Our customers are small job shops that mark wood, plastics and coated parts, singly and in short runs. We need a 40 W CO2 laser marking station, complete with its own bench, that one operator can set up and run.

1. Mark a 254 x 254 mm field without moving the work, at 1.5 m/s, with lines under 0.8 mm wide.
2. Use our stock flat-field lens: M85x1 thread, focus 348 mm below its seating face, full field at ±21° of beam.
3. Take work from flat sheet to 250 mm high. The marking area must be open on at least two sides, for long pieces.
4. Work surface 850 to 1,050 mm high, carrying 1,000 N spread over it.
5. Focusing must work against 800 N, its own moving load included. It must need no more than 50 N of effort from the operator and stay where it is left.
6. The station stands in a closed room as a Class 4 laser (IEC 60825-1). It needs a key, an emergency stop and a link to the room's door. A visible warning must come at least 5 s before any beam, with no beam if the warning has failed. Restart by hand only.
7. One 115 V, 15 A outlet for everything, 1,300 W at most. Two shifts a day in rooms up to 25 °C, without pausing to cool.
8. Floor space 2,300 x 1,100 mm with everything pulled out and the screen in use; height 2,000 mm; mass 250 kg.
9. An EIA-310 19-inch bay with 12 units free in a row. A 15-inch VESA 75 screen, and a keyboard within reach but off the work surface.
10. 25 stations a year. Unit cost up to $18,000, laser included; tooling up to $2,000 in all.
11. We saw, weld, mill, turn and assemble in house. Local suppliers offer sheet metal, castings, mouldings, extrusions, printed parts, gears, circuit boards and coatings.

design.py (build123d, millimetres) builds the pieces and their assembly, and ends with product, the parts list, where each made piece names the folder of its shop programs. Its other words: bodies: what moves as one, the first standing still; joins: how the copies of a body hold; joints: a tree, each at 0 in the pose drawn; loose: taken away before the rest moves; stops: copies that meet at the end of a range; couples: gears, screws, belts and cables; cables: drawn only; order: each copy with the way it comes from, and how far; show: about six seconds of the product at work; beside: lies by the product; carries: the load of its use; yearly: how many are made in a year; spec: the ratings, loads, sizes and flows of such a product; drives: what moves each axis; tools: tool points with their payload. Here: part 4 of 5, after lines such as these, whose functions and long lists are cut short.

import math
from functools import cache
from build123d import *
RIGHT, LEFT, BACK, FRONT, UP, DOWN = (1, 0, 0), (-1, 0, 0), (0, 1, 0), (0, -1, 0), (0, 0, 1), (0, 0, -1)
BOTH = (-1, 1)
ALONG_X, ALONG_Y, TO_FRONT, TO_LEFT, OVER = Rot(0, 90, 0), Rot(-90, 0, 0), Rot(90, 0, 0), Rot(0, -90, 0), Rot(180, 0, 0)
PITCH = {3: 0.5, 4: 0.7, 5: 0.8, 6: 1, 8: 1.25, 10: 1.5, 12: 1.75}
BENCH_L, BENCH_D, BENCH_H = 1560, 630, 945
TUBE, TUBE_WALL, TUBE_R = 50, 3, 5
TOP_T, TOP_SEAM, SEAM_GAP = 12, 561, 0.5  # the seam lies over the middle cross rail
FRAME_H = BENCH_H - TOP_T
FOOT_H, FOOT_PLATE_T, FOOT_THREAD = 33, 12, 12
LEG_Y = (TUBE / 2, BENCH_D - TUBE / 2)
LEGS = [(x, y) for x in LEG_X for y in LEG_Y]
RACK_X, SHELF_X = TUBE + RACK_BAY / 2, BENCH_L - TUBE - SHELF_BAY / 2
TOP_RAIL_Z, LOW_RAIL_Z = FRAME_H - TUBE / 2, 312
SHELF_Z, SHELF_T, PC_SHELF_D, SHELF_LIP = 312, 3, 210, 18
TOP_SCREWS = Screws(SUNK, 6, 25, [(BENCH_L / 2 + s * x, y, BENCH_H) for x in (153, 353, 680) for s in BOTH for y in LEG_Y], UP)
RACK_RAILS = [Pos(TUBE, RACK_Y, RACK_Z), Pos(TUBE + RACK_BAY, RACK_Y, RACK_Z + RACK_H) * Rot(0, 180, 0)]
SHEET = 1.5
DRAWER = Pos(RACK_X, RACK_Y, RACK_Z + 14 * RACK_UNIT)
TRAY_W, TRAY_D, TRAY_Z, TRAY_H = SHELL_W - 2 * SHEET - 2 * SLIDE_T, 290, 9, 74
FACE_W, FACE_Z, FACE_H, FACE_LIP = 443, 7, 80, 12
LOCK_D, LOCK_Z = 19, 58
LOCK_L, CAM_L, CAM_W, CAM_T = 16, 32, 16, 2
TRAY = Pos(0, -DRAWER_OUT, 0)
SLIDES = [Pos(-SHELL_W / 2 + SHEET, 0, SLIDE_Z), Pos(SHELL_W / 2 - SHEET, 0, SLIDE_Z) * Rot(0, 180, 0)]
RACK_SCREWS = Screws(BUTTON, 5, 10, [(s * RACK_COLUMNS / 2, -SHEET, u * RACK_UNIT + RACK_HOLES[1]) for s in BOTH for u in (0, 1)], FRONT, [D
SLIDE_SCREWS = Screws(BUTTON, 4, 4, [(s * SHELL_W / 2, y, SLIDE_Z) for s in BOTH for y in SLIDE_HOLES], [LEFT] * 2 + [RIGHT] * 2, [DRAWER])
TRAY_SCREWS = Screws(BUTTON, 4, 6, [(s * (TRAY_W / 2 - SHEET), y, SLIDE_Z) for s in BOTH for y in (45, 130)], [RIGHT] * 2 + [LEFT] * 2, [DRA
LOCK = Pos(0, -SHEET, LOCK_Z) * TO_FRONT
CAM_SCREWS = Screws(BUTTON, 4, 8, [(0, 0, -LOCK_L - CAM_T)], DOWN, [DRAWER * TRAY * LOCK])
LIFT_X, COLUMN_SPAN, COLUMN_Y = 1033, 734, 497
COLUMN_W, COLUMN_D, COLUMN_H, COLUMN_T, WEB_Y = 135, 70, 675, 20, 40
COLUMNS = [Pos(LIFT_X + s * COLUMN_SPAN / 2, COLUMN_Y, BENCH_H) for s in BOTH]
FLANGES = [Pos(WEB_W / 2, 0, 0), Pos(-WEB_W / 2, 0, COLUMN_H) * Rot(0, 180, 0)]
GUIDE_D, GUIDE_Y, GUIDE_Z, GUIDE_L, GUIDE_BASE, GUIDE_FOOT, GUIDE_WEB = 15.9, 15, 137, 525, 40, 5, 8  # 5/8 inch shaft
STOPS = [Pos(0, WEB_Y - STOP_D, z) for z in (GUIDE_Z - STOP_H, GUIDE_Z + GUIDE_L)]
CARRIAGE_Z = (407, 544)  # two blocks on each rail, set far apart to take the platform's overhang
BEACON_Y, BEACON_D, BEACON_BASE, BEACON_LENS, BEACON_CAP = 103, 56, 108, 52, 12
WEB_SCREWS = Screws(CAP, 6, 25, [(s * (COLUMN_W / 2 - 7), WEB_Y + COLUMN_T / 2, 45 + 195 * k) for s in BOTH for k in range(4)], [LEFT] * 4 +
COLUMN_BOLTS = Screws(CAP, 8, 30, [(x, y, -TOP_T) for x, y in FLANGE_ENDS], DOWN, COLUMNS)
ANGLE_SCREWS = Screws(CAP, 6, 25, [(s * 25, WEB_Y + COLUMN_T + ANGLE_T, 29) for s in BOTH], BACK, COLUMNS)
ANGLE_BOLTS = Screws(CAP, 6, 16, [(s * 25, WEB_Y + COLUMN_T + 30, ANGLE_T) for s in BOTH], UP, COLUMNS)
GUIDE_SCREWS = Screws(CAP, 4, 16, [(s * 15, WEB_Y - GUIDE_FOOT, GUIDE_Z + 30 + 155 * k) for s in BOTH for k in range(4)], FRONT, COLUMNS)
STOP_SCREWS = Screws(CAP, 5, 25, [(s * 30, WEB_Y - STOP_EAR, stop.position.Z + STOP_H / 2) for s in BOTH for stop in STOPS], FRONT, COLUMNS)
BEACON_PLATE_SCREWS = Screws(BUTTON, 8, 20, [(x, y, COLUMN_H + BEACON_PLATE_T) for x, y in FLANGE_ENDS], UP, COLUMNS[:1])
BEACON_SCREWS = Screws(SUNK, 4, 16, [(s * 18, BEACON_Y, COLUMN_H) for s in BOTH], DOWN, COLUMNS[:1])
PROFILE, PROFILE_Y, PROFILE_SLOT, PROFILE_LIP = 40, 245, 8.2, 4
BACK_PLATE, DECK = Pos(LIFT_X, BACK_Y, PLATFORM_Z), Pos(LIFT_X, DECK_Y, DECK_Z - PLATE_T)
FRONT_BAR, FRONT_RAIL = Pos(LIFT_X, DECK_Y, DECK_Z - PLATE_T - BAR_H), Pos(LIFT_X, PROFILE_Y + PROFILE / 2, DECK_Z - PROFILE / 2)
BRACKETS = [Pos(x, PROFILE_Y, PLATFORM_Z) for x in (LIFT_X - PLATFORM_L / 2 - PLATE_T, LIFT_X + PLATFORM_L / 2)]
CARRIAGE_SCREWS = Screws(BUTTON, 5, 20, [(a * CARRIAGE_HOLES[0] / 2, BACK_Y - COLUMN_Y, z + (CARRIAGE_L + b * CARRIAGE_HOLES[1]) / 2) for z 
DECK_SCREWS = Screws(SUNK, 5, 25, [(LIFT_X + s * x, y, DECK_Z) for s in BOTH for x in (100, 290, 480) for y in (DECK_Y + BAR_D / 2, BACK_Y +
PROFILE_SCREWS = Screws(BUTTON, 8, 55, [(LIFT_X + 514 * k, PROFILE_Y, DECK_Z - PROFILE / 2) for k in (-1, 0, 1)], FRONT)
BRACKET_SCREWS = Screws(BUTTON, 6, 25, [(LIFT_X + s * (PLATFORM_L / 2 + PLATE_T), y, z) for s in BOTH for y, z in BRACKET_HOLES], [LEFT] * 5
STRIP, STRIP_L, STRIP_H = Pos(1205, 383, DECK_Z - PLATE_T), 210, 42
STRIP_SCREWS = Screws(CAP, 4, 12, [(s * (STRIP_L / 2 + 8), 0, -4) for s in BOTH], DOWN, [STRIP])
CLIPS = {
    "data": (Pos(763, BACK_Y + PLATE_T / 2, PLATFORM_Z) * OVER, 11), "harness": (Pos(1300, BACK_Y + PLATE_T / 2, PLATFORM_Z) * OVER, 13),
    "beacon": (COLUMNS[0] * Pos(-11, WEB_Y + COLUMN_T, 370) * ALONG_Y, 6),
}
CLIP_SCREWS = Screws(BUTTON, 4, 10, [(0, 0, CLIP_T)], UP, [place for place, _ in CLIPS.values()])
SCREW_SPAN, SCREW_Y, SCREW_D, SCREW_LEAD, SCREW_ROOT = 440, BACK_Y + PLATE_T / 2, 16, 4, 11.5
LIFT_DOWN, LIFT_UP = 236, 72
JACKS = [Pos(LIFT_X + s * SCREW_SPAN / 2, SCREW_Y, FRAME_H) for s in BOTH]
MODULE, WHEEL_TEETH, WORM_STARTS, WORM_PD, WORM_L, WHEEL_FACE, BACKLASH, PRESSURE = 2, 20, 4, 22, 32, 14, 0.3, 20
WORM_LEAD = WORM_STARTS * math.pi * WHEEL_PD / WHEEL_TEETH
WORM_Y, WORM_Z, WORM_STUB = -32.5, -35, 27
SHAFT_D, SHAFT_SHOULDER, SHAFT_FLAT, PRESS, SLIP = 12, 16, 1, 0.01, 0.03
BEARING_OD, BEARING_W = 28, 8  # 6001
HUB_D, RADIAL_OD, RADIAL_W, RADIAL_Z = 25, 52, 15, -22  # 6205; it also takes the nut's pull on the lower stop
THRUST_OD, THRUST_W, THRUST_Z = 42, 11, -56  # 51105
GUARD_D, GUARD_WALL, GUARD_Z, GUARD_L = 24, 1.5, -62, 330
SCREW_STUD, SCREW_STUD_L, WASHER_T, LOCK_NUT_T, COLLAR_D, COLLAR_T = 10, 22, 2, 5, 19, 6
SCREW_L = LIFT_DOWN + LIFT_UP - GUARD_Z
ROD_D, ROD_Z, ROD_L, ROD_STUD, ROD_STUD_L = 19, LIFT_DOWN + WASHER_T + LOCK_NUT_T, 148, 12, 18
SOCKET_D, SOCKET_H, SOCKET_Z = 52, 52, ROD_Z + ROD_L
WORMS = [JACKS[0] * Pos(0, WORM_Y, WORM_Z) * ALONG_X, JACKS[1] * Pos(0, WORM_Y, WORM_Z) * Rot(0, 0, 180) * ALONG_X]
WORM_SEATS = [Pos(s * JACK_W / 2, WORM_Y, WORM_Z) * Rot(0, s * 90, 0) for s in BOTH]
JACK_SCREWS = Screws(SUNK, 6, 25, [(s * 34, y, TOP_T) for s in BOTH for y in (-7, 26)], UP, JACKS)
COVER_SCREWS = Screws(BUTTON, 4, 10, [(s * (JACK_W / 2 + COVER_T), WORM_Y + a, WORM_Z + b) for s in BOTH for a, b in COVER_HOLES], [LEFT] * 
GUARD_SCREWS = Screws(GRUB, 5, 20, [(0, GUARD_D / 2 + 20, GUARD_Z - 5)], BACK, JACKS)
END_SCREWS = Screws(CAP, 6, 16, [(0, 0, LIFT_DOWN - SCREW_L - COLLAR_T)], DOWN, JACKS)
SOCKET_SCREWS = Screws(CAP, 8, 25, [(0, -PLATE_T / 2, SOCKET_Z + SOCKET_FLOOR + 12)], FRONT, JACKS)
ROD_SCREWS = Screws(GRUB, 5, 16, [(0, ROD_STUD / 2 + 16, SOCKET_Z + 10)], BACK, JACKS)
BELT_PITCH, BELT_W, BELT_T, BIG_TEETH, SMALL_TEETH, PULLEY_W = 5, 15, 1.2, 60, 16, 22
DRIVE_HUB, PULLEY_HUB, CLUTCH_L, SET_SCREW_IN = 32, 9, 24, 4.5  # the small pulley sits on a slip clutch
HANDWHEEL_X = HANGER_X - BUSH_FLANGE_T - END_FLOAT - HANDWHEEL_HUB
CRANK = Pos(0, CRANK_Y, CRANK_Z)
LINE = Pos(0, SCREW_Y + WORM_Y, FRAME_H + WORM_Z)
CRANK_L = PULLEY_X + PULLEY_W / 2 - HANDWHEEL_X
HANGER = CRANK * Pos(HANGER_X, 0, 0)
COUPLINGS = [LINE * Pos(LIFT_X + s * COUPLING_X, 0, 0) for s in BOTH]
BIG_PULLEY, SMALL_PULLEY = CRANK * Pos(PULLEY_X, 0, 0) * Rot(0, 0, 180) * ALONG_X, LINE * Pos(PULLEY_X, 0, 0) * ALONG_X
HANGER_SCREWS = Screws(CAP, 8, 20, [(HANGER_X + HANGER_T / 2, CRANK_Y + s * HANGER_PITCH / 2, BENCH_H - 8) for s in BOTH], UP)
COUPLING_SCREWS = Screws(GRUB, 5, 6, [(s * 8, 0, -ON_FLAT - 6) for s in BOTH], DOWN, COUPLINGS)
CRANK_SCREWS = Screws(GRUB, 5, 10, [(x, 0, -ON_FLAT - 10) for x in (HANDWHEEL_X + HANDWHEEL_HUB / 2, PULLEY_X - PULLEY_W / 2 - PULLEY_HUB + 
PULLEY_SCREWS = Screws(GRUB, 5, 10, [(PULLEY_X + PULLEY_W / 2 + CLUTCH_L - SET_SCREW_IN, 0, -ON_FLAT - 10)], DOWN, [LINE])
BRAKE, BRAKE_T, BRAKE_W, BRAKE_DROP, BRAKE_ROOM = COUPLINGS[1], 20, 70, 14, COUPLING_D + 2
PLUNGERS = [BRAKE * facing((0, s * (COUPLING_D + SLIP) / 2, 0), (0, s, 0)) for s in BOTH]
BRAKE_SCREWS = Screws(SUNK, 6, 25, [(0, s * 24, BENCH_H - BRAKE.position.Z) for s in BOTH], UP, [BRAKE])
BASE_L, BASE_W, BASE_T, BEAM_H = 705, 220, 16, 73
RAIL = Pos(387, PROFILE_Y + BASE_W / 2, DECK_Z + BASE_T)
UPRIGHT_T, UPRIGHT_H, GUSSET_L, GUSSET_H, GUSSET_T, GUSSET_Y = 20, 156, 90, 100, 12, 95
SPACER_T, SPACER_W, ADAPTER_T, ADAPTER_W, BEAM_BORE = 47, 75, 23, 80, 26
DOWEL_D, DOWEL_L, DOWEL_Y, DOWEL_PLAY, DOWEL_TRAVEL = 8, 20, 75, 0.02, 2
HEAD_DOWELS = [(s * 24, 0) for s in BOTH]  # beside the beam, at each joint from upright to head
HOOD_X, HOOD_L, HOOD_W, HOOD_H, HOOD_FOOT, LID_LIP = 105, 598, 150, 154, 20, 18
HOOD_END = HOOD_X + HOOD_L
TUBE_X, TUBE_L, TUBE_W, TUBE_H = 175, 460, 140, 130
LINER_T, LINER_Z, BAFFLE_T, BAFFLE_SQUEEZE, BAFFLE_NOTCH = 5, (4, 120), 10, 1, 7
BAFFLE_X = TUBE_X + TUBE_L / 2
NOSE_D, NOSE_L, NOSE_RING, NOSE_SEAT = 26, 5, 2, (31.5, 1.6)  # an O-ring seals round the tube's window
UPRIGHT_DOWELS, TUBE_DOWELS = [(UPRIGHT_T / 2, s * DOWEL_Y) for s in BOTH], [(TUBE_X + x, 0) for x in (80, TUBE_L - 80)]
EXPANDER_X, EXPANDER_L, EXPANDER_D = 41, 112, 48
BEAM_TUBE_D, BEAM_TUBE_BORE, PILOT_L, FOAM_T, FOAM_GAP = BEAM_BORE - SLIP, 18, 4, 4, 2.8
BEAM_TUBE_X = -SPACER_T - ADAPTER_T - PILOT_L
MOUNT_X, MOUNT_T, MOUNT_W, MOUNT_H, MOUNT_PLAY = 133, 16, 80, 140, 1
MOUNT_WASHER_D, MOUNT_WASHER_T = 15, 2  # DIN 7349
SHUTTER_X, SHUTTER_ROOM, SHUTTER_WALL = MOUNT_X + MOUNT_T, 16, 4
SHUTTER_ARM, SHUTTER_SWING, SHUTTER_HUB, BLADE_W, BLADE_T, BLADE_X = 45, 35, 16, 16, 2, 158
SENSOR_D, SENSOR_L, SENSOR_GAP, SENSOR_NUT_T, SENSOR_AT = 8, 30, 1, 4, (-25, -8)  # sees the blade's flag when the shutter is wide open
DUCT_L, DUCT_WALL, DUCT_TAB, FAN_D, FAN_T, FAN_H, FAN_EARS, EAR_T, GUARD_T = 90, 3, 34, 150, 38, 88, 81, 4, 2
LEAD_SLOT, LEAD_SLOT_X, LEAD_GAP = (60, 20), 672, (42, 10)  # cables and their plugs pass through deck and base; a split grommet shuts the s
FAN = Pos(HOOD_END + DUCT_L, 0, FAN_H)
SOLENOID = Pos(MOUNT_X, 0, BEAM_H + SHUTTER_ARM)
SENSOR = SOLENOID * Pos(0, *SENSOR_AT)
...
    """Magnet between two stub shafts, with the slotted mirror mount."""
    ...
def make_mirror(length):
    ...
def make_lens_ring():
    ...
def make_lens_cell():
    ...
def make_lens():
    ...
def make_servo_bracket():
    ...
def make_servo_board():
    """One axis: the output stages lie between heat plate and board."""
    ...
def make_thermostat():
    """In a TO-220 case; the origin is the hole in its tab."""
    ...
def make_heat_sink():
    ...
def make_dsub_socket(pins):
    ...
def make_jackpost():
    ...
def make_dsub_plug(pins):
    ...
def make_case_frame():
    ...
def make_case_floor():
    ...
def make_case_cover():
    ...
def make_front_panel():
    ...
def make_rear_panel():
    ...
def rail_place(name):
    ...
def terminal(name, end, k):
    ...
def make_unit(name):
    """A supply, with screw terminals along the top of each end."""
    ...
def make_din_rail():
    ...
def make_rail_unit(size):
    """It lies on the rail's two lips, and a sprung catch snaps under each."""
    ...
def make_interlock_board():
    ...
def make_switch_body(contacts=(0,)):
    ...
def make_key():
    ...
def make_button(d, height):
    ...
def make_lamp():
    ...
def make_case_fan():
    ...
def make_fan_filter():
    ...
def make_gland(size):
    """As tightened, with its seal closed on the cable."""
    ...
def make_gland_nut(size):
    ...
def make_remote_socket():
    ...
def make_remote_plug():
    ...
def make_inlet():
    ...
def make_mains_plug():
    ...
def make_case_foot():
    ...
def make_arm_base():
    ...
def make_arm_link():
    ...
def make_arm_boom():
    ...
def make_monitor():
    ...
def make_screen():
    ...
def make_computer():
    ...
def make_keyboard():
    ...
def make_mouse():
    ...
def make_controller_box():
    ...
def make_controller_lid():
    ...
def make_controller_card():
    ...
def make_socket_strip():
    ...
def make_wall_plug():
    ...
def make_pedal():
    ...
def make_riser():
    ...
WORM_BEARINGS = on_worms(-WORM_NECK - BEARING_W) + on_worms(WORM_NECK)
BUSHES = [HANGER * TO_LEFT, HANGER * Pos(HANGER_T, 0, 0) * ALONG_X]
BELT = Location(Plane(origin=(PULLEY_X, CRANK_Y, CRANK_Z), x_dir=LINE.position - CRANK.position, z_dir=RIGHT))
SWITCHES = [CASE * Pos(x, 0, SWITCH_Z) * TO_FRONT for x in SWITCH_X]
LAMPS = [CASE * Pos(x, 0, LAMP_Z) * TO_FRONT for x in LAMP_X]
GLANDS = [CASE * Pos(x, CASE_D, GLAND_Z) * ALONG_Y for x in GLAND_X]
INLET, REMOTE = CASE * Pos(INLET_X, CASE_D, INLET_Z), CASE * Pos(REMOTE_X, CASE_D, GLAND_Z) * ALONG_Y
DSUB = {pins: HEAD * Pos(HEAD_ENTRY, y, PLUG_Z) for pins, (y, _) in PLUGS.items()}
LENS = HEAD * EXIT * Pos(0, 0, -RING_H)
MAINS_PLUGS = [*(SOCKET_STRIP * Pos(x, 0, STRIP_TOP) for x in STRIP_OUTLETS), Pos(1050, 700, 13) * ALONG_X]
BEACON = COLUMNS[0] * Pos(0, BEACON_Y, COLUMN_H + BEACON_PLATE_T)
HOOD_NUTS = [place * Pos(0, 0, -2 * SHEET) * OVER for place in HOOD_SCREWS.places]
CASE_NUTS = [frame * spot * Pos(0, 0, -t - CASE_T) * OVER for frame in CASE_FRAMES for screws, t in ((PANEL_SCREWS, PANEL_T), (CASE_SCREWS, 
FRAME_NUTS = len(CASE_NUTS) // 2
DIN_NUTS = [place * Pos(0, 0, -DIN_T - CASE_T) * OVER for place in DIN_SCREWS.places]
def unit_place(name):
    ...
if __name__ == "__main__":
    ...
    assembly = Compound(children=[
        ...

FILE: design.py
        Pos(RACK_X, LEG_Y[1], LOW_RAIL_Z) * make_bay_rail(),  # Bay rail-1
        *[Pos(x, y, FOOT_H) * make_foot_plate() for x, y in LEGS],  # Foot plate
        Pos(SHELF_X, BENCH_D / 2, SHELF_Z) * make_shelf(),  # Shelf-1
        Pos(RACK_X, BENCH_D - TUBE, SHELF_Z) * make_computer_shelf(),  # Computer shelf-1
        *[place * make_rack_rail() for place in RACK_RAILS],  # Rack rail
        *[Pos(x, y, 0) * make_foot() for x, y in LEGS],  # Levelling foot
        *[Pos(x, y, FOOT_H) * OVER * make_nut(FOOT_THREAD, 18, 10.8) for x, y in LEGS],  # Foot nut
        Pos(0, 0, FRAME_H) * make_left_top(),  # Left top-1
        Pos(TOP_SEAM, 0, FRAME_H) * make_right_top(),  # Right top-1
        *[place * Pos(0, 0, -TOP_T) * make_rivet_nut() for place in TOP_SCREWS.places],  # Rivet nut
        *[place * screw(TOP_SCREWS) for place in TOP_SCREWS.places],  # Top screw
        DRAWER * make_drawer_shell(),  # Drawer shell-1
        DRAWER * TRAY * Pos(0, 0, TRAY_Z) * make_drawer_tray(),  # Drawer tray-1
        DRAWER * TRAY * Pos(0, 0, FACE_Z) * make_drawer_front(),  # Drawer front-1
        *[DRAWER * slide * make_slide_channel() for slide in SLIDES],  # Slide channel
        *[DRAWER * TRAY * slide * make_slide_runner() for slide in SLIDES],  # Slide runner
        DRAWER * TRAY * LOCK * make_lock(),  # Drawer lock-1
        DRAWER * TRAY * LOCK * Pos(0, 0, -LOCK_L) * make_lock_cam(),  # Lock cam-1
        *[place * screw(CAM_SCREWS) for place in CAM_SCREWS.places],  # Lock cam screw
        DRAWER * TRAY * Pos(0, SHEET, LOCK_Z) * ALONG_Y * make_nut(LOCK_D, 22, 4),  # Drawer lock nut-1
        *[place * screw(RACK_SCREWS) for place in RACK_SCREWS.places],  # Rack screw
        *[place * screw(SLIDE_SCREWS) for place in SLIDE_SCREWS.places],  # Slide screw
        *[place * screw(TRAY_SCREWS) for place in TRAY_SCREWS.places],  # Tray screw
        *[column * flange * make_column_flange() for column in COLUMNS for flange in FLANGES],  # Column flange
        *[column * Pos(0, WEB_Y, 0) * make_column_web() for column in COLUMNS],  # Column web
        *[column * Pos(0, WEB_Y + COLUMN_T, 0) * make_column_foot() for column in COLUMNS],  # Column foot
        *[column * stop * make_guide_stop() for column in COLUMNS for stop in STOPS],  # Guide stop
        *[column * Pos(0, 0, GUIDE_Z) * make_guide_support() for column in COLUMNS],  # Guide support
        *[column * Pos(0, GUIDE_Y, GUIDE_Z) * make_pin(GUIDE_D, GUIDE_L) for column in COLUMNS],  # Guide shaft
        *[column * Pos(0, 0, z) * make_carriage() for column in COLUMNS for z in CARRIAGE_Z],  # Carriage
        *[place * screw(WEB_SCREWS) for place in WEB_SCREWS.places],  # Web screw
        *[place * screw(COLUMN_BOLTS) for place in COLUMN_BOLTS.places],  # Column bolt
        *[place * screw(ANGLE_SCREWS) for place in ANGLE_SCREWS.places],  # Column foot screw
        *[place * screw(ANGLE_BOLTS) for place in ANGLE_BOLTS.places],  # Column foot bolt
        *[place * screw(GUIDE_SCREWS) for place in GUIDE_SCREWS.places],  # Guide screw
        *[place * screw(STOP_SCREWS) for place in STOP_SCREWS.places],  # Guide stop screw
        COLUMNS[0] * Pos(0, 0, COLUMN_H) * make_beacon_plate(),  # Beacon plate-1
        BEACON * make_beacon_base(),  # Beacon base-1
        BEACON * Pos(0, 0, BEACON_BASE) * make_beacon_lens(),  # Beacon lens-1
        BEACON * Pos(0, 0, BEACON_BASE + BEACON_LENS) * make_beacon_cap(),  # Beacon cap-1
        *[place * screw(BEACON_PLATE_SCREWS) for place in BEACON_PLATE_SCREWS.places],  # Beacon plate screw
        *[place * screw(BEACON_SCREWS) for place in BEACON_SCREWS.places],  # Beacon screw
        *[jack * make_jack_housing() for jack in JACKS],  # Jack housing
        *[jack * make_jack_cap() for jack in JACKS],  # Jack cap
        *[place * make_worm() for place in WORMS],  # Worm
        *[jack * Pos(0, 0, WORM_Z) * make_worm_wheel() for jack in JACKS],  # Worm wheel
        *[place * make_inner_ring(SHAFT_D, BEARING_OD, BEARING_W) for place in WORM_BEARINGS],  # Shaft bearing inner
        *[place * make_outer_ring(SHAFT_D, BEARING_OD, BEARING_W) for place in WORM_BEARINGS],  # Shaft bearing outer
        *[jack * Pos(0, 0, RADIAL_Z) * make_inner_ring(HUB_D, RADIAL_OD, RADIAL_W) for jack in JACKS],  # Wheel bearing inner
        *[jack * Pos(0, 0, RADIAL_Z) * make_outer_ring(HUB_D, RADIAL_OD, RADIAL_W) for jack in JACKS],  # Wheel bearing outer

        *[jack * Pos(0, 0, THRUST_Z + THRUST_W / 2) * make_ring(HUB_D, THRUST_OD, THRUST_W / 2) for jack in JACKS],  # Thrust bearing upper
        *[jack * Pos(0, 0, THRUST_Z) * make_ring(HUB_D + 1, THRUST_OD, THRUST_W / 2 - 0.05) for jack in JACKS],  # Thrust bearing lower
        *[jack * seat * make_bearing_cover() for jack in JACKS for seat in WORM_SEATS],  # Bearing cover
        *[jack * Pos(0, 0, LIFT_DOWN) * make_lift_screw() for jack in JACKS],  # Lift screw
        *[jack * Pos(0, 0, LIFT_DOWN - SCREW_L) * OVER * make_stop_collar() for jack in JACKS],  # Stop collar
        *[jack * Pos(0, 0, LIFT_DOWN) * make_ring(10.5, 20, WASHER_T) for jack in JACKS],  # Upper stop washer
        *[jack * Pos(0, 0, LIFT_DOWN + WASHER_T) * make_nut(SCREW_STUD, 16, LOCK_NUT_T) for jack in JACKS],  # Lock nut
        *[jack * Pos(0, 0, ROD_Z) * make_extension_rod() for jack in JACKS],  # Extension rod
        *[jack * Pos(0, 0, SOCKET_Z) * make_socket() for jack in JACKS],  # Socket
        *[jack * Pos(0, 0, GUARD_Z - GUARD_L) * make_guard_tube() for jack in JACKS],  # Guard tube
        *[jack * Pos(0, 0, GUARD_Z - GUARD_L) * make_guard_plug() for jack in JACKS],  # Guard plug
        *[place * screw(JACK_SCREWS) for place in JACK_SCREWS.places],  # Jack screw
        *[place * screw(COVER_SCREWS) for place in COVER_SCREWS.places],  # Bearing cover screw
        *[place * screw(GUARD_SCREWS) for place in GUARD_SCREWS.places],  # Guard set screw
        *[place * screw(END_SCREWS) for place in END_SCREWS.places],  # Stop collar screw
        *[place * screw(SOCKET_SCREWS) for place in SOCKET_SCREWS.places],  # Socket screw
        *[place * screw(ROD_SCREWS) for place in ROD_SCREWS.places],  # Socket set screw
        LINE * Pos(LIFT_X, 0, 0) * ALONG_X * make_cross_shaft(),  # Cross shaft-1
        *[place * make_coupling() for place in COUPLINGS],  # Coupling
        BRAKE * make_brake_block(),  # Brake block-1
        *[place * make_brake_plunger() for place in PLUNGERS],  # Brake plunger
        *[place * screw(BRAKE_SCREWS) for place in BRAKE_SCREWS.places],  # Brake screw
        SMALL_PULLEY * make_pulley(SMALL_TEETH, CLUTCH_L),  # Small pulley-1
        BIG_PULLEY * make_pulley(BIG_TEETH, PULLEY_HUB),  # Large pulley-1
        BELT * make_belt(),  # Belt-1
        HANGER * make_hanger(),  # Hanger-1
        *[place * make_bush() for place in BUSHES],  # Handwheel bush
        CRANK * Pos(HANDWHEEL_X + CRANK_L / 2, 0, 0) * ALONG_X * make_crank_shaft(),  # Handwheel shaft-1
        CRANK * Pos(HANDWHEEL_X, 0, 0) * ALONG_X * make_handwheel(),  # Handwheel-1
        *[place * screw(HANGER_SCREWS) for place in HANGER_SCREWS.places],  # Hanger screw
        *[place * screw(COUPLING_SCREWS) for place in COUPLING_SCREWS.places],  # Coupling set screw
        *[place * screw(CRANK_SCREWS) for place in CRANK_SCREWS.places],  # Hub set screw
        *[place * screw(PULLEY_SCREWS) for place in PULLEY_SCREWS.places],  # Pulley set screw
        BACK_PLATE * make_back_plate(),  # Back plate-1
        DECK * make_deck(),  # Deck-1
        FRONT_BAR * make_front_bar(),  # Front bar-1
        FRONT_RAIL * make_front_rail(),  # Front rail-1
        *[place * make_end_bracket() for place in BRACKETS],  # End bracket
        *[place * Pos(0, 0, 7 - BASE_T - PROFILE_LIP) * make_slot_nut() for place in BASE_BOLTS.places[::2]],  # Slot nut
        STRIP * make_terminal_strip(),  # Terminal strip-1
        *[place * screw(CARRIAGE_SCREWS) for place in CARRIAGE_SCREWS.places],  # Carriage screw
        *[place * screw(DECK_SCREWS) for place in DECK_SCREWS.places],  # Deck screw
        *[place * screw(PROFILE_SCREWS) for place in PROFILE_SCREWS.places],  # Front rail screw
        *[place * screw(BRACKET_SCREWS) for place in BRACKET_SCREWS.places],  # Bracket screw
        *[place * screw(STRIP_SCREWS) for place in STRIP_SCREWS.places],  # Terminal strip screw
        RAIL * make_laser_base(),  # Laser base-1
        RAIL * make_upright(),  # Upright-1
        *[RAIL * Pos(x, y, -DOWEL_L / 2) * make_pin(DOWEL_D, DOWEL_L) for x, y in UPRIGHT_DOWELS + TUBE_DOWELS],  # Dowel
        *[RAIL * Pos(-x - DOWEL_L / 2, y, BEAM_H + z) * ALONG_X * make_pin(DOWEL_D, DOWEL_L) for x in (0, SPACER_T, SPACER_T + ADAPTER_T) for y, z in HEAD_DOWELS],  # Head dowel
        *[RAIL * Pos(UPRIGHT_T, s * GUSSET_Y, 0) * make_gusset() for s in BOTH],  # Gusset
        RAIL * Pos(0, 0, BEAM_H) * make_head_spacer(),  # Head spacer-1
        RAIL * Pos(-SPACER_T, 0, BEAM_H) * make_head_adapter(),  # Head adapter-1
        RAIL * Pos(BEAM_TUBE_X, 0, BEAM_H) * ALONG_X * make_beam_tube(),  # Beam tube-1
        RAIL * Pos(EXPANDER_X - FOAM_GAP, 0, BEAM_H) * ALONG_X * make_ring(BEAM_TUBE_BORE, BEAM_BORE, FOAM_T),  # Beam tube seal-1
        RAIL * Pos(SHUTTER_X, 0, 0) * make_shutter_housing(),  # Shutter housing-1
        RAIL * Pos(TUBE_X - NOSE_SEAT[1] / 2, 0, BEAM_H) * ALONG_X * make_nose_ring(),  # Window seal-1
        RAIL * Pos(MOUNT_X, 0, 0) * make_expander_mount(),  # Expander mount-1
        *[place * Pos(0, 0, -MOUNT_WASHER_T) * make_ring(5.3, MOUNT_WASHER_D, MOUNT_WASHER_T) for place in MOUNT_SCREWS.places],  # Mount washer
        RAIL * SENSOR * ALONG_X * make_shutter_sensor(),  # Shutter sensor-1
        *[RAIL * SENSOR * Pos(x, 0, 0) * ALONG_X * make_nut(SENSOR_D, 13, SENSOR_NUT_T) for x in (-SENSOR_NUT_T, MOUNT_T)],  # Sensor nut
        RAIL * Pos(EXPANDER_X, 0, BEAM_H) * ALONG_X * make_expander(),  # Beam expander-1
        RAIL * SOLENOID * make_solenoid(),  # Shutter solenoid-1
        RAIL * SOLENOID * make_solenoid_rotor(),  # Shutter rotor-1
        RAIL * Pos(BLADE_X, 0, BEAM_H + SHUTTER_ARM) * make_shutter_blade(),  # Shutter blade-1
        RAIL * Pos(TUBE_X, 0, 0) * make_laser_tube(),  # Laser tube-1
        RAIL * Pos(HOOD_X, 0, 0) * make_hood_front(),  # Hood front-1
        RAIL * Pos(HOOD_X, 0, 0) * make_hood_back(),  # Hood back-1
        RAIL * Pos(HOOD_X, 0, 0) * make_hood_end(),  # Hood end-1
        *[RAIL * Pos(HOOD_X, s * END_LEAD_Y, END_LEAD_Z) * ALONG_X * make_grommet() for s in BOTH],  # Grommet
        RAIL * Pos(HOOD_X, 0, HOOD_H) * make_hood_lid(),  # Hood lid-1
        *[RAIL * Pos(BAFFLE_X, s * (HOOD_HALF - LINER_T / 2), 0) * make_hood_liner() for s in BOTH],  # Hood liner
        RAIL * Pos(BAFFLE_X, 0, 0) * make_hood_baffle(),  # Hood baffle-1
        *[place * make_clinch_nut(3) for place in HOOD_NUTS],  # Hood nut
        RAIL * Pos(LEAD_SLOT_X, 0, 0) * make_lead_grommet(),  # Lead grommet-1
        FAN_LEAD * make_lead_bush(),  # Lead bush-1
        CLIPS["data"][0] * make_cable_clip(CLIPS["data"][1]),  # Data clip-1
        CLIPS["harness"][0] * make_cable_clip(CLIPS["harness"][1]),  # Harness clip-1
        CLIPS["beacon"][0] * make_cable_clip(CLIPS["beacon"][1]),  # Beacon clip-1
        *[place * screw(CLIP_SCREWS) for place in CLIP_SCREWS.places],  # Clip screw
        RAIL * Pos(HOOD_END, 0, 0) * make_duct(),  # Fan duct-1
        *[place * Pos(0, 0, -SHEET) * make_insert(3) for place in DUCT_SCREWS.places],  # Duct insert
        *[place * make_nut(FAN_SCREWS.d, 7, 5) for place in FAN_NUTS],  # Fan nut
        RAIL * FAN * ALONG_X * make_fan_frame(),  # Fan frame-1
        RAIL * FAN * ALONG_X * make_fan_rotor(),  # Fan rotor-1
        RAIL * FAN * Pos(FAN_T, 0, 0) * ALONG_X * make_fan_guard(),  # Fan guard-1
        *[place * screw(BASE_BOLTS) for place in BASE_BOLTS.places],  # Base bolt
        *[place * screw(UPRIGHT_SCREWS) for place in UPRIGHT_SCREWS.places],  # Upright screw
        *[place * screw(GUSSET_SCREWS) for place in GUSSET_SCREWS.places],  # Gusset screw
        *[place * screw(GUSSET_BOLTS) for place in GUSSET_BOLTS.places],  # Gusset bolt
        *[place * screw(HEAD_BOLTS) for place in HEAD_BOLTS.places],  # Head bolt
        *[place * screw(MOUNT_SCREWS) for place in MOUNT_SCREWS.places],  # Mount screw
        *[place * screw(SHUTTER_SCREWS) for place in SHUTTER_SCREWS.places],  # Shutter housing screw
        *[place * screw(EXPANDER_SCREWS) for place in EXPANDER_SCREWS.places],  # Expander set screw
        *[place * screw(SOLENOID_SCREWS) for place in SOLENOID_SCREWS.places],  # Solenoid screw
        *[place * screw(BLADE_SCREWS) for place in BLADE_SCREWS.places],  # Blade screw
        *[place * screw(TUBE_SCREWS) for place in TUBE_SCREWS.places + TAIL_SCREWS.places],  # Laser tube screw
        *[place * make_disc_spring() for place in DISCS],  # Disc washer
        *[place * screw(HOOD_BOLTS) for place in HOOD_BOLTS.places],  # Hood bolt
        *[place * screw(HOOD_SCREWS) for place in HOOD_SCREWS.places + DUCT_SCREWS.places],  # Hood screw
        *[place * screw(FAN_SCREWS) for place in FAN_SCREWS.places + FAN_GUARD_SCREWS.places],  # Fan screw
        HEAD * make_head_housing(),  # Head housing-1
        HEAD * Pos(0, -HEAD_HALF, 0) * make_head_cover(),  # Head cover-1
        HEAD * Pos(HEAD_LEFT + HEAD_ENTRY, HEAD_HALF, 0) * Rot(0, 0, 180) * make_head_cover(),  # Head cover-2
        HEAD * make_motor_block(),  # Motor block-1
        *[HEAD * Pos(HEAD_ENTRY - ENTRY_WALL + BLOCK_DOWEL_OUT, y, z) * TO_LEFT * make_pin(BLOCK_DOWEL_D, BLOCK_DOWEL_L) for y, z in BLOCK_DOWELS],  # Motor block dowel
        *[HEAD * place * make_galvo_stator() for place in (X_GALVO, Y_GALVO)],  # Galvo stator
        *[HEAD * place * AT_45 * make_galvo_rotor() for place in (X_GALVO, Y_GALVO)],  # Galvo rotor
        HEAD * X_GALVO * AT_45 * make_mirror(X_MIRROR_L),  # X mirror-1
        HEAD * Y_GALVO * AT_45 * make_mirror(Y_MIRROR_L),  # Y mirror-1
        HEAD * EXIT * make_lens_ring(),  # Lens ring-1
        LENS * make_lens_cell(),  # Lens cell-1
        LENS * make_lens(),  # Field lens-1
        HEAD * SERVO_BRACKET * make_servo_bracket(),  # Servo bracket-1
        *[place * make_servo_board() for place in SERVO_BOARDS],  # Servo board
        THERMOSTAT * make_thermostat(),  # Head thermostat-1
        HEAD * SINK * make_heat_sink(),  # Heat sink-1
        DSUB[25] * make_dsub_socket(25),  # Data socket-1
        DSUB[9] * make_dsub_socket(9),  # Power socket-1
        DSUB[25] * make_dsub_plug(25),  # Data plug-1
        DSUB[9] * make_dsub_plug(9),  # Power plug-1
        *[place * screw(HEAD_COVER_SCREWS) for place in HEAD_COVER_SCREWS.places + RING_SCREWS.places],  # Head screw
        *[place * screw(BLOCK_SCREWS) for place in BLOCK_SCREWS.places],  # Motor block screw
        *[place * screw(X_CLAMP) for place in X_CLAMP.places],  # X clamp screw
        *[place * screw(Y_CLAMP) for place in Y_CLAMP.places],  # Y clamp screw
        *[place * screw(SERVO_SCREWS) for place in SERVO_SCREWS.places],  # Servo screw
        *[place * screw(ROOF_SCREWS) for place in ROOF_SCREWS.places],  # Roof screw
        *[place * screw(THERMOSTAT_SCREWS) for place in THERMOSTAT_SCREWS.places],  # Thermostat screw
        *[place * screw(PORT_SCREWS) for place in PORT_SCREWS.places],  # Blanking screw
        *[place * screw(DRIVER_SCREWS) for place in DRIVER_SCREWS.places],  # Servo board screw
        *[place * make_jackpost() for place in JACKPOSTS.places],  # Jackpost
        *[place * screw(PLUG_SCREWS) for place in PLUG_SCREWS.places],  # Connector screw
        CASE * make_case_floor(),  # Case floor-1
        *[place * make_case_frame() for place in CASE_FRAMES],  # Case frame
        CASE * make_case_cover(),  # Case cover-1
        CASE * make_front_panel(),  # Front panel-1
        CASE_FRAMES[1] * make_rear_panel(),  # Rear panel-1
        *[end * Pos(s * 185, 50, 0) * make_case_foot() for end in CASE_FRAMES for s in BOTH],  # Case foot
        unit_place("Laser supply") * make_unit("Laser supply"),  # Laser supply-1
        unit_place("Scanner supply") * make_unit("Scanner supply"),  # Scanner supply-1
        unit_place("Control supply") * make_unit("Control supply"),  # Control supply-1
        CASE * DIN_RAIL * make_din_rail(),  # DIN rail-1
        *[place * make_clinch_nut(4) for place in DIN_NUTS],  # DIN rail nut
        *[place * screw(DIN_SCREWS) for place in DIN_SCREWS.places],  # DIN rail screw
        *[CASE * DIN_RAIL * Pos(s * (ROW_W + END_BRACKET[0]) / 2, 0, DIN_H) * make_rail_unit(END_BRACKET) for s in BOTH],  # DIN rail stop
        CASE * rail_place("Contactor") * make_rail_unit(ON_RAIL["Contactor"]),  # Contactor-1
        CASE * rail_place("Mains terminals") * make_rail_unit(ON_RAIL["Mains terminals"]),  # Mains terminals-1
        CASE * rail_place("Safety relay") * make_rail_unit(ON_RAIL["Safety relay"]),  # Safety relay-1
        CASE * BOARD * make_interlock_board(),  # Interlock board-1
        *[CASE * BOARD * Pos(x, y, -BOARD_POST) * make_ring(3, 4.2, BOARD_POST) for x, y in BOARD_HOLES],  # Board standoff
        *[place * make_clinch_nut(4) for place in CASE_NUTS],  # Case nut
        *[place * make_pin(STUD_D, STUD_L) for _, place, _ in STUDS],  # Earth stud
        *[place * make_ring(4.3, LUG_D, LUG_T) for place in LUGS],  # Earth lug
        *[place * Pos(0, 0, LUG_T) * make_ring(4.3, 8, LOCK_WASHER_T) for place in LUGS],  # Earth lock washer
        *[place * Pos(0, 0, LUG_T + LOCK_WASHER_T) * make_nut(STUD_D, 7, 3.2) for place in LUGS[:-1]],  # Earth nut
        *[place * screw(EARTH_SCREWS) for place in EARTH_SCREWS.places],  # Earth screw
        SWITCHES[0] * make_switch_body(),  # Key switch-1
        SWITCHES[1] * make_switch_body(),  # Start switch-1
        SWITCHES[2] * make_switch_body(STOP_CONTACTS),  # Stop switch-1
        SWITCHES[0] * Pos(0, 0, BEZEL) * make_key(),  # Key-1
        SWITCHES[1] * Pos(0, 0, BEZEL) * make_button(22, 3),  # Start button-1
        SWITCHES[2] * Pos(0, 0, BEZEL) * make_button(37, 18),  # Stop button-1
        *[place * Pos(0, 0, -PANEL_T) * OVER * make_nut(SWITCH_D, 27, 6) for place in SWITCHES],  # Switch nut
        LAMPS[0] * make_lamp(),  # Amber lamp-1
        *[place * make_lamp() for place in LAMPS[1:3]],  # Green lamp
        LAMPS[3] * make_lamp(),  # Red lamp-1
        LAMPS[4] * make_lamp(),  # White lamp-1
        *[place * Pos(0, 0, -PANEL_T) * OVER * make_nut(LAMP_D, 9, 2) for place in LAMPS],  # Lamp nut
        CASE * CASE_FAN * Pos(0, PANEL_T, 0) * make_case_fan(),  # Case fan-1
        CASE * CASE_FAN * make_fan_filter(),  # Fan filter-1
        *[place * make_gland(LEAD_GLAND) for place in GLANDS[:2]],  # Lead gland

        *[place * Pos(0, 0, -PANEL_T) * OVER * make_gland_nut(LEAD_GLAND) for place in GLANDS[:2]],  # Lead gland nut
        GLANDS[2] * make_gland(HARNESS_GLAND),  # Cable gland-1
        GLANDS[2] * Pos(0, 0, -PANEL_T) * OVER * make_gland_nut(HARNESS_GLAND),  # Gland nut-1
        REMOTE * make_remote_socket(),  # Remote interlock socket-1
        REMOTE * Pos(0, 0, -PANEL_T) * OVER * make_nut(REMOTE_D, 19, 3),  # Remote interlock nut-1
        REMOTE * Pos(0, 0, REMOTE_H) * make_remote_plug(),  # Remote interlock plug-1
        INLET * make_inlet(),  # Mains inlet-1
        INLET * Pos(-8, 0, 0) * make_mains_plug(),  # Mains connector-1
        *[place * screw(PANEL_SCREWS) for place in PANEL_SCREWS.places],  # Panel screw
        *[place * screw(CASE_SCREWS) for place in CASE_SCREWS.places],  # Case cover screw
        *[place * screw(FLOOR_SCREWS) for place in FLOOR_SCREWS.places],  # Case floor screw
        *[place * screw(UNIT_SCREWS) for place in UNIT_SCREWS.places],  # Supply screw
        *[place * screw(BOARD_SCREWS) for place in BOARD_SCREWS.places],  # Board screw
        *[place * screw(CASE_FAN_SCREWS) for place in CASE_FAN_SCREWS.places],  # Case fan screw
        *[place * screw(INLET_SCREWS) for place in INLET_SCREWS.places],  # Inlet screw
        ARM * make_arm_base(),  # Arm base-1
        ARM_LINK * make_arm_link(),  # Arm link-1
        ARM_BOOM * make_arm_boom(),  # Arm boom-1
        MONITOR * make_monitor(),  # Monitor-1
        MONITOR * make_screen(),  # Screen-1
        *[place * screw(ARM_BOLTS) for place in ARM_BOLTS.places],  # Arm bolt
        *[place * screw(VESA_SCREWS) for place in VESA_SCREWS.places],  # Monitor screw
        COMPUTER * make_computer(),  # Computer-1
        KEYBOARD * make_keyboard(),  # Keyboard-1
        MOUSE * make_mouse(),  # Mouse-1
        CONTROLLER * make_controller_box(),  # Controller box-1
        CONTROLLER * Pos(0, 0, 12) * make_controller_card(),  # Controller card-1
        CONTROLLER * Pos(0, 0, CONTROLLER_SIZE[2]) * make_controller_lid(),  # Controller lid-1
        *[place * screw(LID_SCREWS) for place in LID_SCREWS.places],  # Controller lid screw
        SOCKET_STRIP * make_socket_strip(),  # Socket strip-1
        *[place * make_wall_plug() for place in MAINS_PLUGS],  # Mains plug
        PEDAL * make_pedal(),  # Pedal-1
        RISER * make_riser(),  # Riser block-1
        *[RISER * Pos(spot.position.X, spot.position.Y, RISER_H) * make_ring(10.5, 20, WASHER_T) for spot in RISER_SCREWS.spots],  # Riser washer
        *[place * screw(RISER_SCREWS) for place in RISER_SCREWS.places],  # Riser screw
    ])


ALU, STEEL, SHEET_STEEL, TURNING_STEEL = "aluminium 6061-T6", "mild steel S235", "steel DC01", "free-cutting steel 11SMnPb30"
BLACK_COAT, BLACK_ALU, PALE_COAT, PLAIN_ALU = "#17181a paint", "#1c1d21 anodised", "#c4c4be paint", "aluminium"
BLACK, DARK_STEEL, BRIGHT = "black plastic", "blackened steel", "stainless steel"


def made(material, finish, *names, **more):
    return {name: {"folder": name.lower().replace(" ", "_"), "material": material, "finish": finish, **more} for name in names}


def bought(what, finish, grams, **more):
    return {"bought": what, "finish": finish, "grams": grams, **more}


def thread(male, d, pitch, z0, z1):
    return {"male": male, "d": d, "pitch": pitch, "from": (0, 0, z0), "to": (0, 0, z1)}


def copies(name, *numbers):
    return [f"{name}-{n}" for n in numbers or (1,)]


def upto(name, count, first=1):
    return copies(name, *range(first, first + count))


# Each name with its sets of screws, in the order of the assembly
SCREW_SETS = {
    "Top screw": [TOP_SCREWS], "Rack screw": [RACK_SCREWS], "Slide screw": [SLIDE_SCREWS], "Tray screw": [TRAY_SCREWS], "Lock cam screw": [CAM_SCREWS],
    "Web screw": [WEB_SCREWS], "Column bolt": [COLUMN_BOLTS], "Column foot screw": [ANGLE_SCREWS], "Column foot bolt": [ANGLE_BOLTS],
    "Guide screw": [GUIDE_SCREWS], "Guide stop screw": [STOP_SCREWS], "Beacon plate screw": [BEACON_PLATE_SCREWS], "Beacon screw": [BEACON_SCREWS],
    "Jack screw": [JACK_SCREWS], "Bearing cover screw": [COVER_SCREWS], "Guard set screw": [GUARD_SCREWS],
    "Stop collar screw": [END_SCREWS], "Socket screw": [SOCKET_SCREWS], "Socket set screw": [ROD_SCREWS], "Hanger screw": [HANGER_SCREWS], "Brake screw": [BRAKE_SCREWS],
    "Coupling set screw": [COUPLING_SCREWS], "Hub set screw": [CRANK_SCREWS], "Pulley set screw": [PULLEY_SCREWS],
    "Carriage screw": [CARRIAGE_SCREWS], "Deck screw": [DECK_SCREWS], "Front rail screw": [PROFILE_SCREWS], "Bracket screw": [BRACKET_SCREWS],
    "Terminal strip screw": [STRIP_SCREWS], "Base bolt": [BASE_BOLTS], "Upright screw": [UPRIGHT_SCREWS], "Gusset screw": [GUSSET_SCREWS],
    "Gusset bolt": [GUSSET_BOLTS], "Head bolt": [HEAD_BOLTS], "Mount screw": [MOUNT_SCREWS], "Shutter housing screw": [SHUTTER_SCREWS], "Expander set screw": [EXPANDER_SCREWS],
    "Solenoid screw": [SOLENOID_SCREWS], "Blade screw": [BLADE_SCREWS], "Laser tube screw": [TUBE_SCREWS, TAIL_SCREWS], "Hood bolt": [HOOD_BOLTS],
    "Hood screw": [HOOD_SCREWS, DUCT_SCREWS], "Fan screw": [FAN_SCREWS, FAN_GUARD_SCREWS], "Head screw": [HEAD_COVER_SCREWS, RING_SCREWS],
    "Motor block screw": [BLOCK_SCREWS], "X clamp screw": [X_CLAMP], "Y clamp screw": [Y_CLAMP], "Servo screw": [SERVO_SCREWS], "Blanking screw": [PORT_SCREWS],
    "Roof screw": [ROOF_SCREWS], "Thermostat screw": [THERMOSTAT_SCREWS],
    "Servo board screw": [DRIVER_SCREWS], "Connector screw": [PLUG_SCREWS], "Panel screw": [PANEL_SCREWS], "Case cover screw": [CASE_SCREWS], "Case floor screw": [FLOOR_SCREWS],
    "Supply screw": [UNIT_SCREWS], "DIN rail screw": [DIN_SCREWS], "Board screw": [BOARD_SCREWS], "Case fan screw": [CASE_FAN_SCREWS], "Inlet screw": [INLET_SCREWS],
    "Arm bolt": [ARM_BOLTS], "Monitor screw": [VESA_SCREWS], "Controller lid screw": [LID_SCREWS], "Riser screw": [RISER_SCREWS], "Clip screw": [CLIP_SCREWS], "Earth screw": [EARTH_SCREWS],
}
# Set screws, the stop collars' screws and the blade's screws go in with thread locker, which is no join here
BRIGHT_SCREWS = ("Front rail screw", "Column foot screw", "Gusset screw", "Hood screw", "Fan screw", "Head screw", "Servo screw", "Blanking screw", "Connector screw", "Panel screw", "Case cover screw", "Controller lid screw")


def screw_places(name):
    return [place for screws in SCREW_SETS[name] for place in screws.places]


def every(*names):
    return [copy for name in names for copy in upto(name, len(screw_places(name)))]


def put(what, way=UP, travel=60, **more):
    return {"put": what.split(", ") if isinstance(what, str) else what, "from": way, "travel": travel, **more}


def put_along(name, places, numbers, travel):
    """The steps that put these copies in along their axes, one for each way that they face."""
    ways = {}
    for n in numbers or range(1, len(places) + 1):
        way = (places[n - 1] * Pos(0, 0, 1)).position - places[n - 1].position
        ways.setdefault(tuple(round(v, 4) for v in way), []).append(f"{name}-{n}")
    return [put(names, way, travel) for way, names in ways.items()]


def drive_in(name, *numbers, travel=None):
    return put_along(name, screw_places(name), numbers, travel or SCREW_SETS[name][0].length + 2)


def earth(*numbers):
    """Each stud is pressed in from the far side of its sheet; lug, lock washer and nut follow."""
    return [*put_along("Earth stud", [place * OVER for place in LUGS], numbers, STUD_L + 2), *(step for name in ("Earth lug", "Earth lock washer", "Earth nut") for step in put_along(name, LUGS, numbers, STUD_L))]


def group(name, steps):
    return {"group": name, "steps": steps}


def bearing(name, n):
    return [f"{name} inner-{n}", f"{name} outer-{n}"]


def frame_steps():
    return [
        put("Leg-1"), put("Cross rail-1", BACK), put("Leg-2", BACK), put("Bay rail-1", RIGHT), put("Leg-4", RIGHT), put("Cross rail-2", FRONT), put("Leg-3", FRONT),
        put(upto("Shelf rail", 2), RIGHT), put(copies("Leg", 5, 6), RIGHT), put("Cross rail-3", UP, 700), put("Shelf-1", UP, 700), put("Computer shelf-1", UP, 700),
        put(upto("Rack rail", 2), FRONT), put(upto("Long rail", 2)), put(upto("End rail", 2)), put("Cross rail-4"), put(upto("Foot plate", 6), DOWN),
    ]


def jack_steps(n):
    near, far = (LEFT, RIGHT) if n == 1 else (RIGHT, LEFT)
    return [
        group(f"wheel {n}", [put(f"Worm wheel-{n}"), put(bearing("Wheel bearing", n)), put(f"Thrust bearing upper-{n}, Thrust bearing lower-{n}", DOWN)]),
        group(f"jack {n}", [
            put(f"Jack housing-{n}"), put(f"@wheel {n}", UP, 70), put(f"Jack cap-{n}"), put(f"Worm-{n}", far, 110, lead=WORM_LEAD, at=tuple(WORMS[n - 1].position)),
            put(bearing("Shaft bearing", n), near), put(bearing("Shaft bearing", n + 2), far),
            put(f"Bearing cover-{2 * n - 1}", LEFT), put(f"Bearing cover-{2 * n}", RIGHT), *drive_in("Bearing cover screw", *range(8 * n - 7, 8 * n + 1)),
        ]),
    ]


def column_steps(n):
    run = lambda count: range(count * (n - 1) + 1, count * n + 1)
    return group(f"column {n}", [
        put(f"Column web-{n}"), put(f"Column flange-{2 * n - 1}", RIGHT), put(f"Column flange-{2 * n}", LEFT), *drive_in("Web screw", *run(8)),
        put(f"Column foot-{n}", BACK), *drive_in("Column foot screw", *run(2)), put(f"Guide support-{n}, Guide shaft-{n}", FRONT), *drive_in("Guide screw", *run(8)),
        put(copies("Carriage", *run(2)), UP, 270), put(copies("Guide stop", *run(2)), FRONT), *drive_in("Guide stop screw", *run(4)),
    ])


def lift_steps():
    return [
        *jack_steps(1), *jack_steps(2), put("@jack 1", DOWN, 120), *drive_in("Jack screw", 1, 2, 3, 4), put("Brake block-1", DOWN), *drive_in("Brake screw"),
        group("cross shaft", [put("Cross shaft-1"), put("Small pulley-1", LEFT), put("Coupling-1", LEFT), put("Coupling-2", RIGHT), *drive_in("Pulley set screw"), *drive_in("Coupling set screw", 2, 3)]),
        *({"put": [name], "path": [(35, 0, 0), (0, 0, -150)]} for name in ("@cross shaft", "@jack 2")), *drive_in("Jack screw", 5, 6, 7, 8), *drive_in("Coupling set screw", 1, 4, travel=120),
        *({"put": [f"Brake plunger-{n}"], "path": [(0, s * 25, 0), (0, 0, -150)]} for n, s in enumerate(BOTH, 1)),
        group("hand drive", [
            put("Hanger-1"), put("Handwheel bush-1", LEFT, 15), put("Handwheel bush-2", RIGHT, 15), put("Handwheel shaft-1", LEFT, 70), put("Large pulley-1", RIGHT), put("Handwheel-1", LEFT), *drive_in("Hub set screw"),
        ]),
        put("@hand drive", DOWN, 120), *drive_in("Hanger screw"),
        {"put": ["Belt-1"], "in_place": "wound"},  # the endless belt is hung over the cross shaft before that is coupled, and laid on here
        column_steps(1), column_steps(2), put("@column 1"), put("@column 2"), *drive_in("Column bolt", travel=120), *drive_in("Column foot bolt"),
        *[put(f"Lift screw-{n}", UP, 140, lead=SCREW_LEAD, at=tuple(jack.position)) for n, jack in enumerate(JACKS, 1)],
        put(upto("Stop collar", 2), DOWN, 20), *drive_in("Stop collar screw"), put(upto("Guard tube", 2), DOWN, 90), *drive_in("Guard set screw"), put(upto("Guard plug", 2), DOWN, 12),
        put(upto("Upper stop washer", 2)), put(upto("Lock nut", 2)), put(upto("Extension rod", 2)), put(upto("Socket", 2)),
        # The sockets turn on their threads to suit the plate, and are locked last
        put("Back plate-1", UP, 220), *drive_in("Carriage screw"), *drive_in("Socket screw", travel=50), *drive_in("Socket set screw"),
        group("deck", [
            put("Front bar-1"), put("Front rail-1", FRONT), *drive_in("Front rail screw"), put("Slot nut-1", LEFT, 100), put("Slot nut-2", RIGHT, 570), put("Deck-1"), *drive_in("Deck screw", *range(1, 13, 2)),
            put("Terminal strip-1", DOWN), *drive_in("Terminal strip screw"), put("Earth lug-7", DOWN), put("Earth lock washer-7", DOWN), *drive_in("Earth screw"), put("Lead bush-1"),
        ]),
        put("@deck", UP, 160), *drive_in("Deck screw", *range(2, 13, 2)), put("End bracket-1", LEFT), put("End bracket-2", RIGHT), *drive_in("Bracket screw"),
        put("Data clip-1, Harness clip-1", DOWN), put("Beacon clip-1", BACK), *drive_in("Clip screw"),
    ]


def head_steps():
    return [
        # Each motor comes tuned, with its mirror bonded into the slotted shaft
        *[group(f"scanner {n}", [put(f"Galvo stator-{n}, Galvo rotor-{n}"), put(f"{axis} mirror-1", way)]) for n, axis, way in ((1, "X", DOWN), (2, "Y", RIGHT))],
        group("scanners", [put("Motor block-1"), put(upto("Motor block dowel", 2), RIGHT, 15), put("@scanner 1"), put("@scanner 2", LEFT, 70), *drive_in("X clamp screw"), *drive_in("Y clamp screw")]),
        group("drivers", [put("Servo bracket-1"), put(upto("Servo board", 2), DOWN), *drive_in("Servo board screw"), put("Head thermostat-1", DOWN), *drive_in("Thermostat screw")]),
        group("head", [
            put("Head housing-1"), put(copies("Head dowel", 5, 6), RIGHT, 15), {"put": ["@scanners"], "path": [(-BLOCK_DOWEL_OUT - 0.5, 0, 0), (0, -120, 0)]}, *drive_in("Motor block screw"),
            put("@drivers", FRONT, 120), put("Heat sink-1"), *drive_in("Roof screw"), *drive_in("Servo screw"), *drive_in("Blanking screw"),
            put("Data socket-1, Power socket-1", RIGHT), put(upto("Jackpost", 4), RIGHT, 10), put("Data plug-1, Power plug-1", RIGHT), *drive_in("Connector screw"),
            put("Lens ring-1", DOWN), put("Head cover-1", FRONT), put("Head cover-2", BACK), *drive_in("Head screw"), put("Lens cell-1, Field lens-1", DOWN),
        ]),
    ]


def laser_steps():
    return [
        *head_steps(),
        group("expander", [
            put("Expander mount-1"), put("Beam expander-1", LEFT, 120), *drive_in("Expander set screw"), put("Shutter solenoid-1, Shutter rotor-1", LEFT), *drive_in("Solenoid screw"),
            put("Shutter sensor-1", LEFT), put("Sensor nut-1", LEFT, 10), put("Sensor nut-2", RIGHT, 10), put("Shutter blade-1", RIGHT), *drive_in("Blade screw"),
            put("Shutter housing-1", RIGHT), put(upto("Mount washer", 3), LEFT), *drive_in("Mount screw"),
        ]),
        group("blower", [
            put("Fan duct-1"), put(copies("Duct insert", 1, 2), FRONT, 10), put(copies("Duct insert", 3, 4), BACK, 10),
            put("Fan frame-1, Fan rotor-1", RIGHT), put("Fan guard-1", RIGHT), *drive_in("Fan screw"),
            *[{"put": [f"Fan nut-{n}"], "path": [(along, 0, 0), (0, y / 4, z / 4)]} for n, (along, (y, z)) in enumerate([*((11, hole) for hole in FAN_HOLES[:DUCT_EARS]), *((-11, hole) for hole in FAN_HOLES)], 1)],
        ]),
        group("hood end", [put("Hood end-1"), *put_along("Hood nut", HOOD_NUTS, (3, 6), 5)]),
        group("hood lid", [put("Hood lid-1"), *put_along("Hood nut", HOOD_NUTS, (1, 2, 4, 5), 5), put("Hood baffle-1", DOWN)]),
        group("hood front", [put("Hood front-1"), put("Hood liner-1", BACK)]), group("hood back", [put("Hood back-1"), put("Hood liner-2", FRONT)]),
        group("tube", [put("Laser tube-1"), put(copies("Dowel", 3, 4), DOWN, 15)]),
        group("spacer", [put("Head spacer-1"), put(copies("Head dowel", 1, 2), RIGHT, 15), put(copies("Head dowel", 3, 4), LEFT, 15)]),
        group("laser", [
            put("Laser base-1"), put("Lead grommet-1"), put("@tube", UP, 150), put(upto("Disc washer", 2), DOWN, 10), *drive_in("Laser tube screw"),
            put("Window seal-1", LEFT, 10), {"put": ["@expander"], "path": [(-10, 0, 0), (0, 0, 150)]}, *drive_in("Shutter housing screw"),
            put("@hood front", FRONT), put("@hood back", BACK), *drive_in("Hood bolt"), put("@hood end", LEFT, 130), put(upto("Grommet", 2), LEFT, 10), put("@blower", RIGHT), put("@hood lid"), *drive_in("Hood screw"),
            group("mounted head", [
                put("Upright-1"), put(upto("Dowel", 2), DOWN, 15), put("@spacer", LEFT), put("Head adapter-1", LEFT), put("@head", LEFT), put("Beam tube-1", RIGHT, 110), put("Beam tube seal-1", RIGHT),
                *drive_in("Head bolt"), put(upto("Gusset", 2), RIGHT), *drive_in("Gusset screw"),
            ]),
            put("@mounted head", UP, 170), *drive_in("Upright screw"), *drive_in("Gusset bolt"),
        ]),
        put("@laser"), *drive_in("Base bolt"),
    ]


def control_steps():
    return [
        group("front panel", [
            put("Front panel-1"), *earth(2), put("Key switch-1, Key-1", FRONT), put("Start switch-1, Start button-1", FRONT), put("Stop switch-1, Stop button-1", FRONT), put(upto("Switch nut", 3), BACK),
            put("Amber lamp-1, Green lamp-1, Green lamp-2, Red lamp-1, White lamp-1", FRONT), put(upto("Lamp nut", 5), BACK), put("Fan filter-1", FRONT), put("Case fan-1", BACK), *drive_in("Case fan screw"),
        ]),
        group("rear panel", [
            put("Rear panel-1"), *earth(3, 4), put("Lead gland-1, Lead gland-2, Cable gland-1", BACK), put("Lead gland nut-1, Lead gland nut-2, Gland nut-1", FRONT),
            put("Mains inlet-1", BACK), *drive_in("Inlet screw"), put("Mains connector-1", BACK),
            put("Remote interlock socket-1", BACK), put("Remote interlock nut-1", FRONT), put("Remote interlock plug-1", BACK),
        ]),
        *[group(f"case frame {n}", [put(f"Case frame-{n}"), *put_along("Case nut", CASE_NUTS, range(FRAME_NUTS * (n - 1) + 1, FRAME_NUTS * n + 1), 5)]) for n in (1, 2)],
        group("case cover", [put("Case cover-1"), *earth(5)]),
        group("control unit", [
            put("Case floor-1"), put(upto("Board standoff", 4), DOWN, 20), put(upto("DIN rail nut", 2), DOWN, 5), *earth(1), put([f"{name}-1" for name in UNITS]), *drive_in("Supply screw"),
            put("DIN rail-1"), *drive_in("DIN rail screw"), *[put(f"{name}-1") for name in ON_RAIL], put(upto("DIN rail stop", 2)),
            put("Interlock board-1"), *drive_in("Board screw"), put("@case frame 1"), put("@case frame 2"), *drive_in("Case floor screw"), put("@front panel", FRONT), put("@rear panel", BACK), *drive_in("Panel screw"),
            put("@case cover", UP, 270), *drive_in("Case cover screw"), put(upto("Case foot", 4), DOWN),
        ]),
        {"put": ["@control unit"], "path": [(0, 0, 40), (0, -560, 0)]},
    ]


def desk_steps():
    return [
        group("tray", [put("Drawer tray-1"), put("Drawer front-1", FRONT)]),
        group("drawer", [
            put("@tray"), put("Drawer lock-1", FRONT), put("Drawer lock nut-1", BACK), put("Lock cam-1", BACK), *drive_in("Lock cam screw"),
            put("Slide channel-1, Slide runner-1", LEFT), put("Slide channel-2, Slide runner-2", RIGHT), *drive_in("Tray screw"), put("Drawer shell-1", BACK, 320), *drive_in("Slide screw"),
        ]),
        {"put": ["Computer-1"], "path": [(0, 0, 10), (0, -600, 0)]}, put("@drawer", FRONT, 360), *drive_in("Rack screw"), put("Keyboard-1", UP, 20),
        group("screen", [put("Arm base-1, Arm link-1, Arm boom-1"), put("Monitor-1, Screen-1", FRONT), *drive_in("Monitor screw")]), put("@screen"), *drive_in("Arm bolt", travel=120),
        group("beacon", [put("Beacon plate-1"), put("Beacon base-1, Beacon lens-1, Beacon cap-1"), *drive_in("Beacon screw")]), put("@beacon"), *drive_in("Beacon plate screw"),
        put("Controller box-1, Controller card-1, Controller lid-1"), *drive_in("Controller lid screw", travel=30), put("Socket strip-1"), put(upto("Mains plug", 4)), put("Riser block-1"), put(upto("Riser washer", 2)), *drive_in("Riser screw"), put("Mouse-1"), put("Pedal-1"),
    ]


GALVO = "moving-magnet galvanometer motor with position detector, 22 seat, 15 V, 2.5 A rms, 10 A peak"
FAN_UNIT, SOLENOID_UNIT = "axial fan with brushless motor, 172 x 150 x 38, 24 V 24 W", "rotary solenoid 35 degrees with return spring, 24 V 4 W"
GUIDE, SLIDE_UNIT, THRUST = "supported round linear rail 15.9 x 525", "ball-bearing drawer slide 300", "thrust ball bearing 51105"
ARM_UNIT, SCREEN_UNIT = "monitor arm with friction swivels, VESA 75", "15 inch LCD monitor 115 V 25 W"
SERVO, LENS_UNIT = "galvanometer servo driver on its heat plate, XY2-100, +-15 V, 3 A rms, 10 A peak", "ZnSe flat-field lens f 348, M85x1"
BEACON_UNIT, CONTROLLER_UNIT = "signal beacon with LEDs and a contact that closes while they are lit, 24 V 2 W", "USB marking controller in its box, 5 V 3 W"
KEY_UNIT, START_UNIT, STOP_UNIT = "key switch 22 mm, 24 V 3 A", "push button switch 22 mm, 24 V 3 A", "emergency stop switch 22 mm, twist to release, two opening contacts, 24 V 3 A"
SWITCH_THREAD = [thread(True, SWITCH_D, 1, 0, -14)]
LIFT_PER_DEGREE = SCREW_LEAD / 360 * WORM_STARTS / WHEEL_TEETH * BIG_TEETH / SMALL_TEETH


def hub_thread(z):
    return [{"male": False, "d": CRANK_SCREWS.d, "pitch": PITCH[CRANK_SCREWS.d], "from": (DRIVE_HUB / 2, 0, z), "to": (SHAFT_D / 2, 0, z)}]


def hinge(name, on, moves, at, axis, **more):
    return {"name": name, "type": "hinge", "on": on, "moves": moves, "at": tuple(at.position), "axis": axis, **more}


def joined(how, one, others):
    return [[one, other, how] for other in others]


def scan(x, y):
    return {"move": {"x mirror": x * MIRROR_SWING, "y mirror": y * MIRROR_SWING}, "seconds": 0.4}


def way(body, frame, *stations):
    """Stations of a cable on one body: a point, or a point and its heading."""
    pairs = [station if len(station) == 2 else (station, None) for station in stations]
    return [(body, (frame * Pos(point)).position, heading and (Rot(frame.orientation) * Pos(heading)).position) for point, heading in pairs]

def cable(d, *ways, finish="black rubber"):
    stations = [station for part in ways for station in part]
    points = [point for _, point, _ in stations]
    chords = [(b - a).normalized() for a, b in zip(points, points[1:])]
    headings = [a + b for a, b in zip(chords[:1] + chords, chords + chords[-1:])]
    return {"d": d, "finish": finish, "through": [[body, tuple(point), tuple((given or heading).normalized())] for (body, point, given), heading in zip(stations, headings)]}


def wire(d, colour, start, end, height, leaves=UP, arrives=DOWN):
    """A wire in the control unit that arches from one terminal to another."""
    start, end = Vector(start), Vector(end)
    top = (start + Vector(leaves) * 20 + end - Vector(arrives) * 20) / 2
    return cable(d, way("frame", CASE, (tuple(start), leaves), ((top.X, top.Y, height), tuple(end - start)), (tuple(end), arrives)), finish=f"{colour} plastic")


def pin(header, k=0):
    series, (x, y), _ = HEADERS[header]
    return BOARD.position + Vector(x + HEADER_PITCH[series] * k, y, BOARD_T)


def mains(pole, end, tier=0):
    return terminal("Mains terminals", end, pole + tier * ON_RAIL["Mains terminals"][3])


def safety(name):
    return terminal("Safety relay", *SAFETY[name])
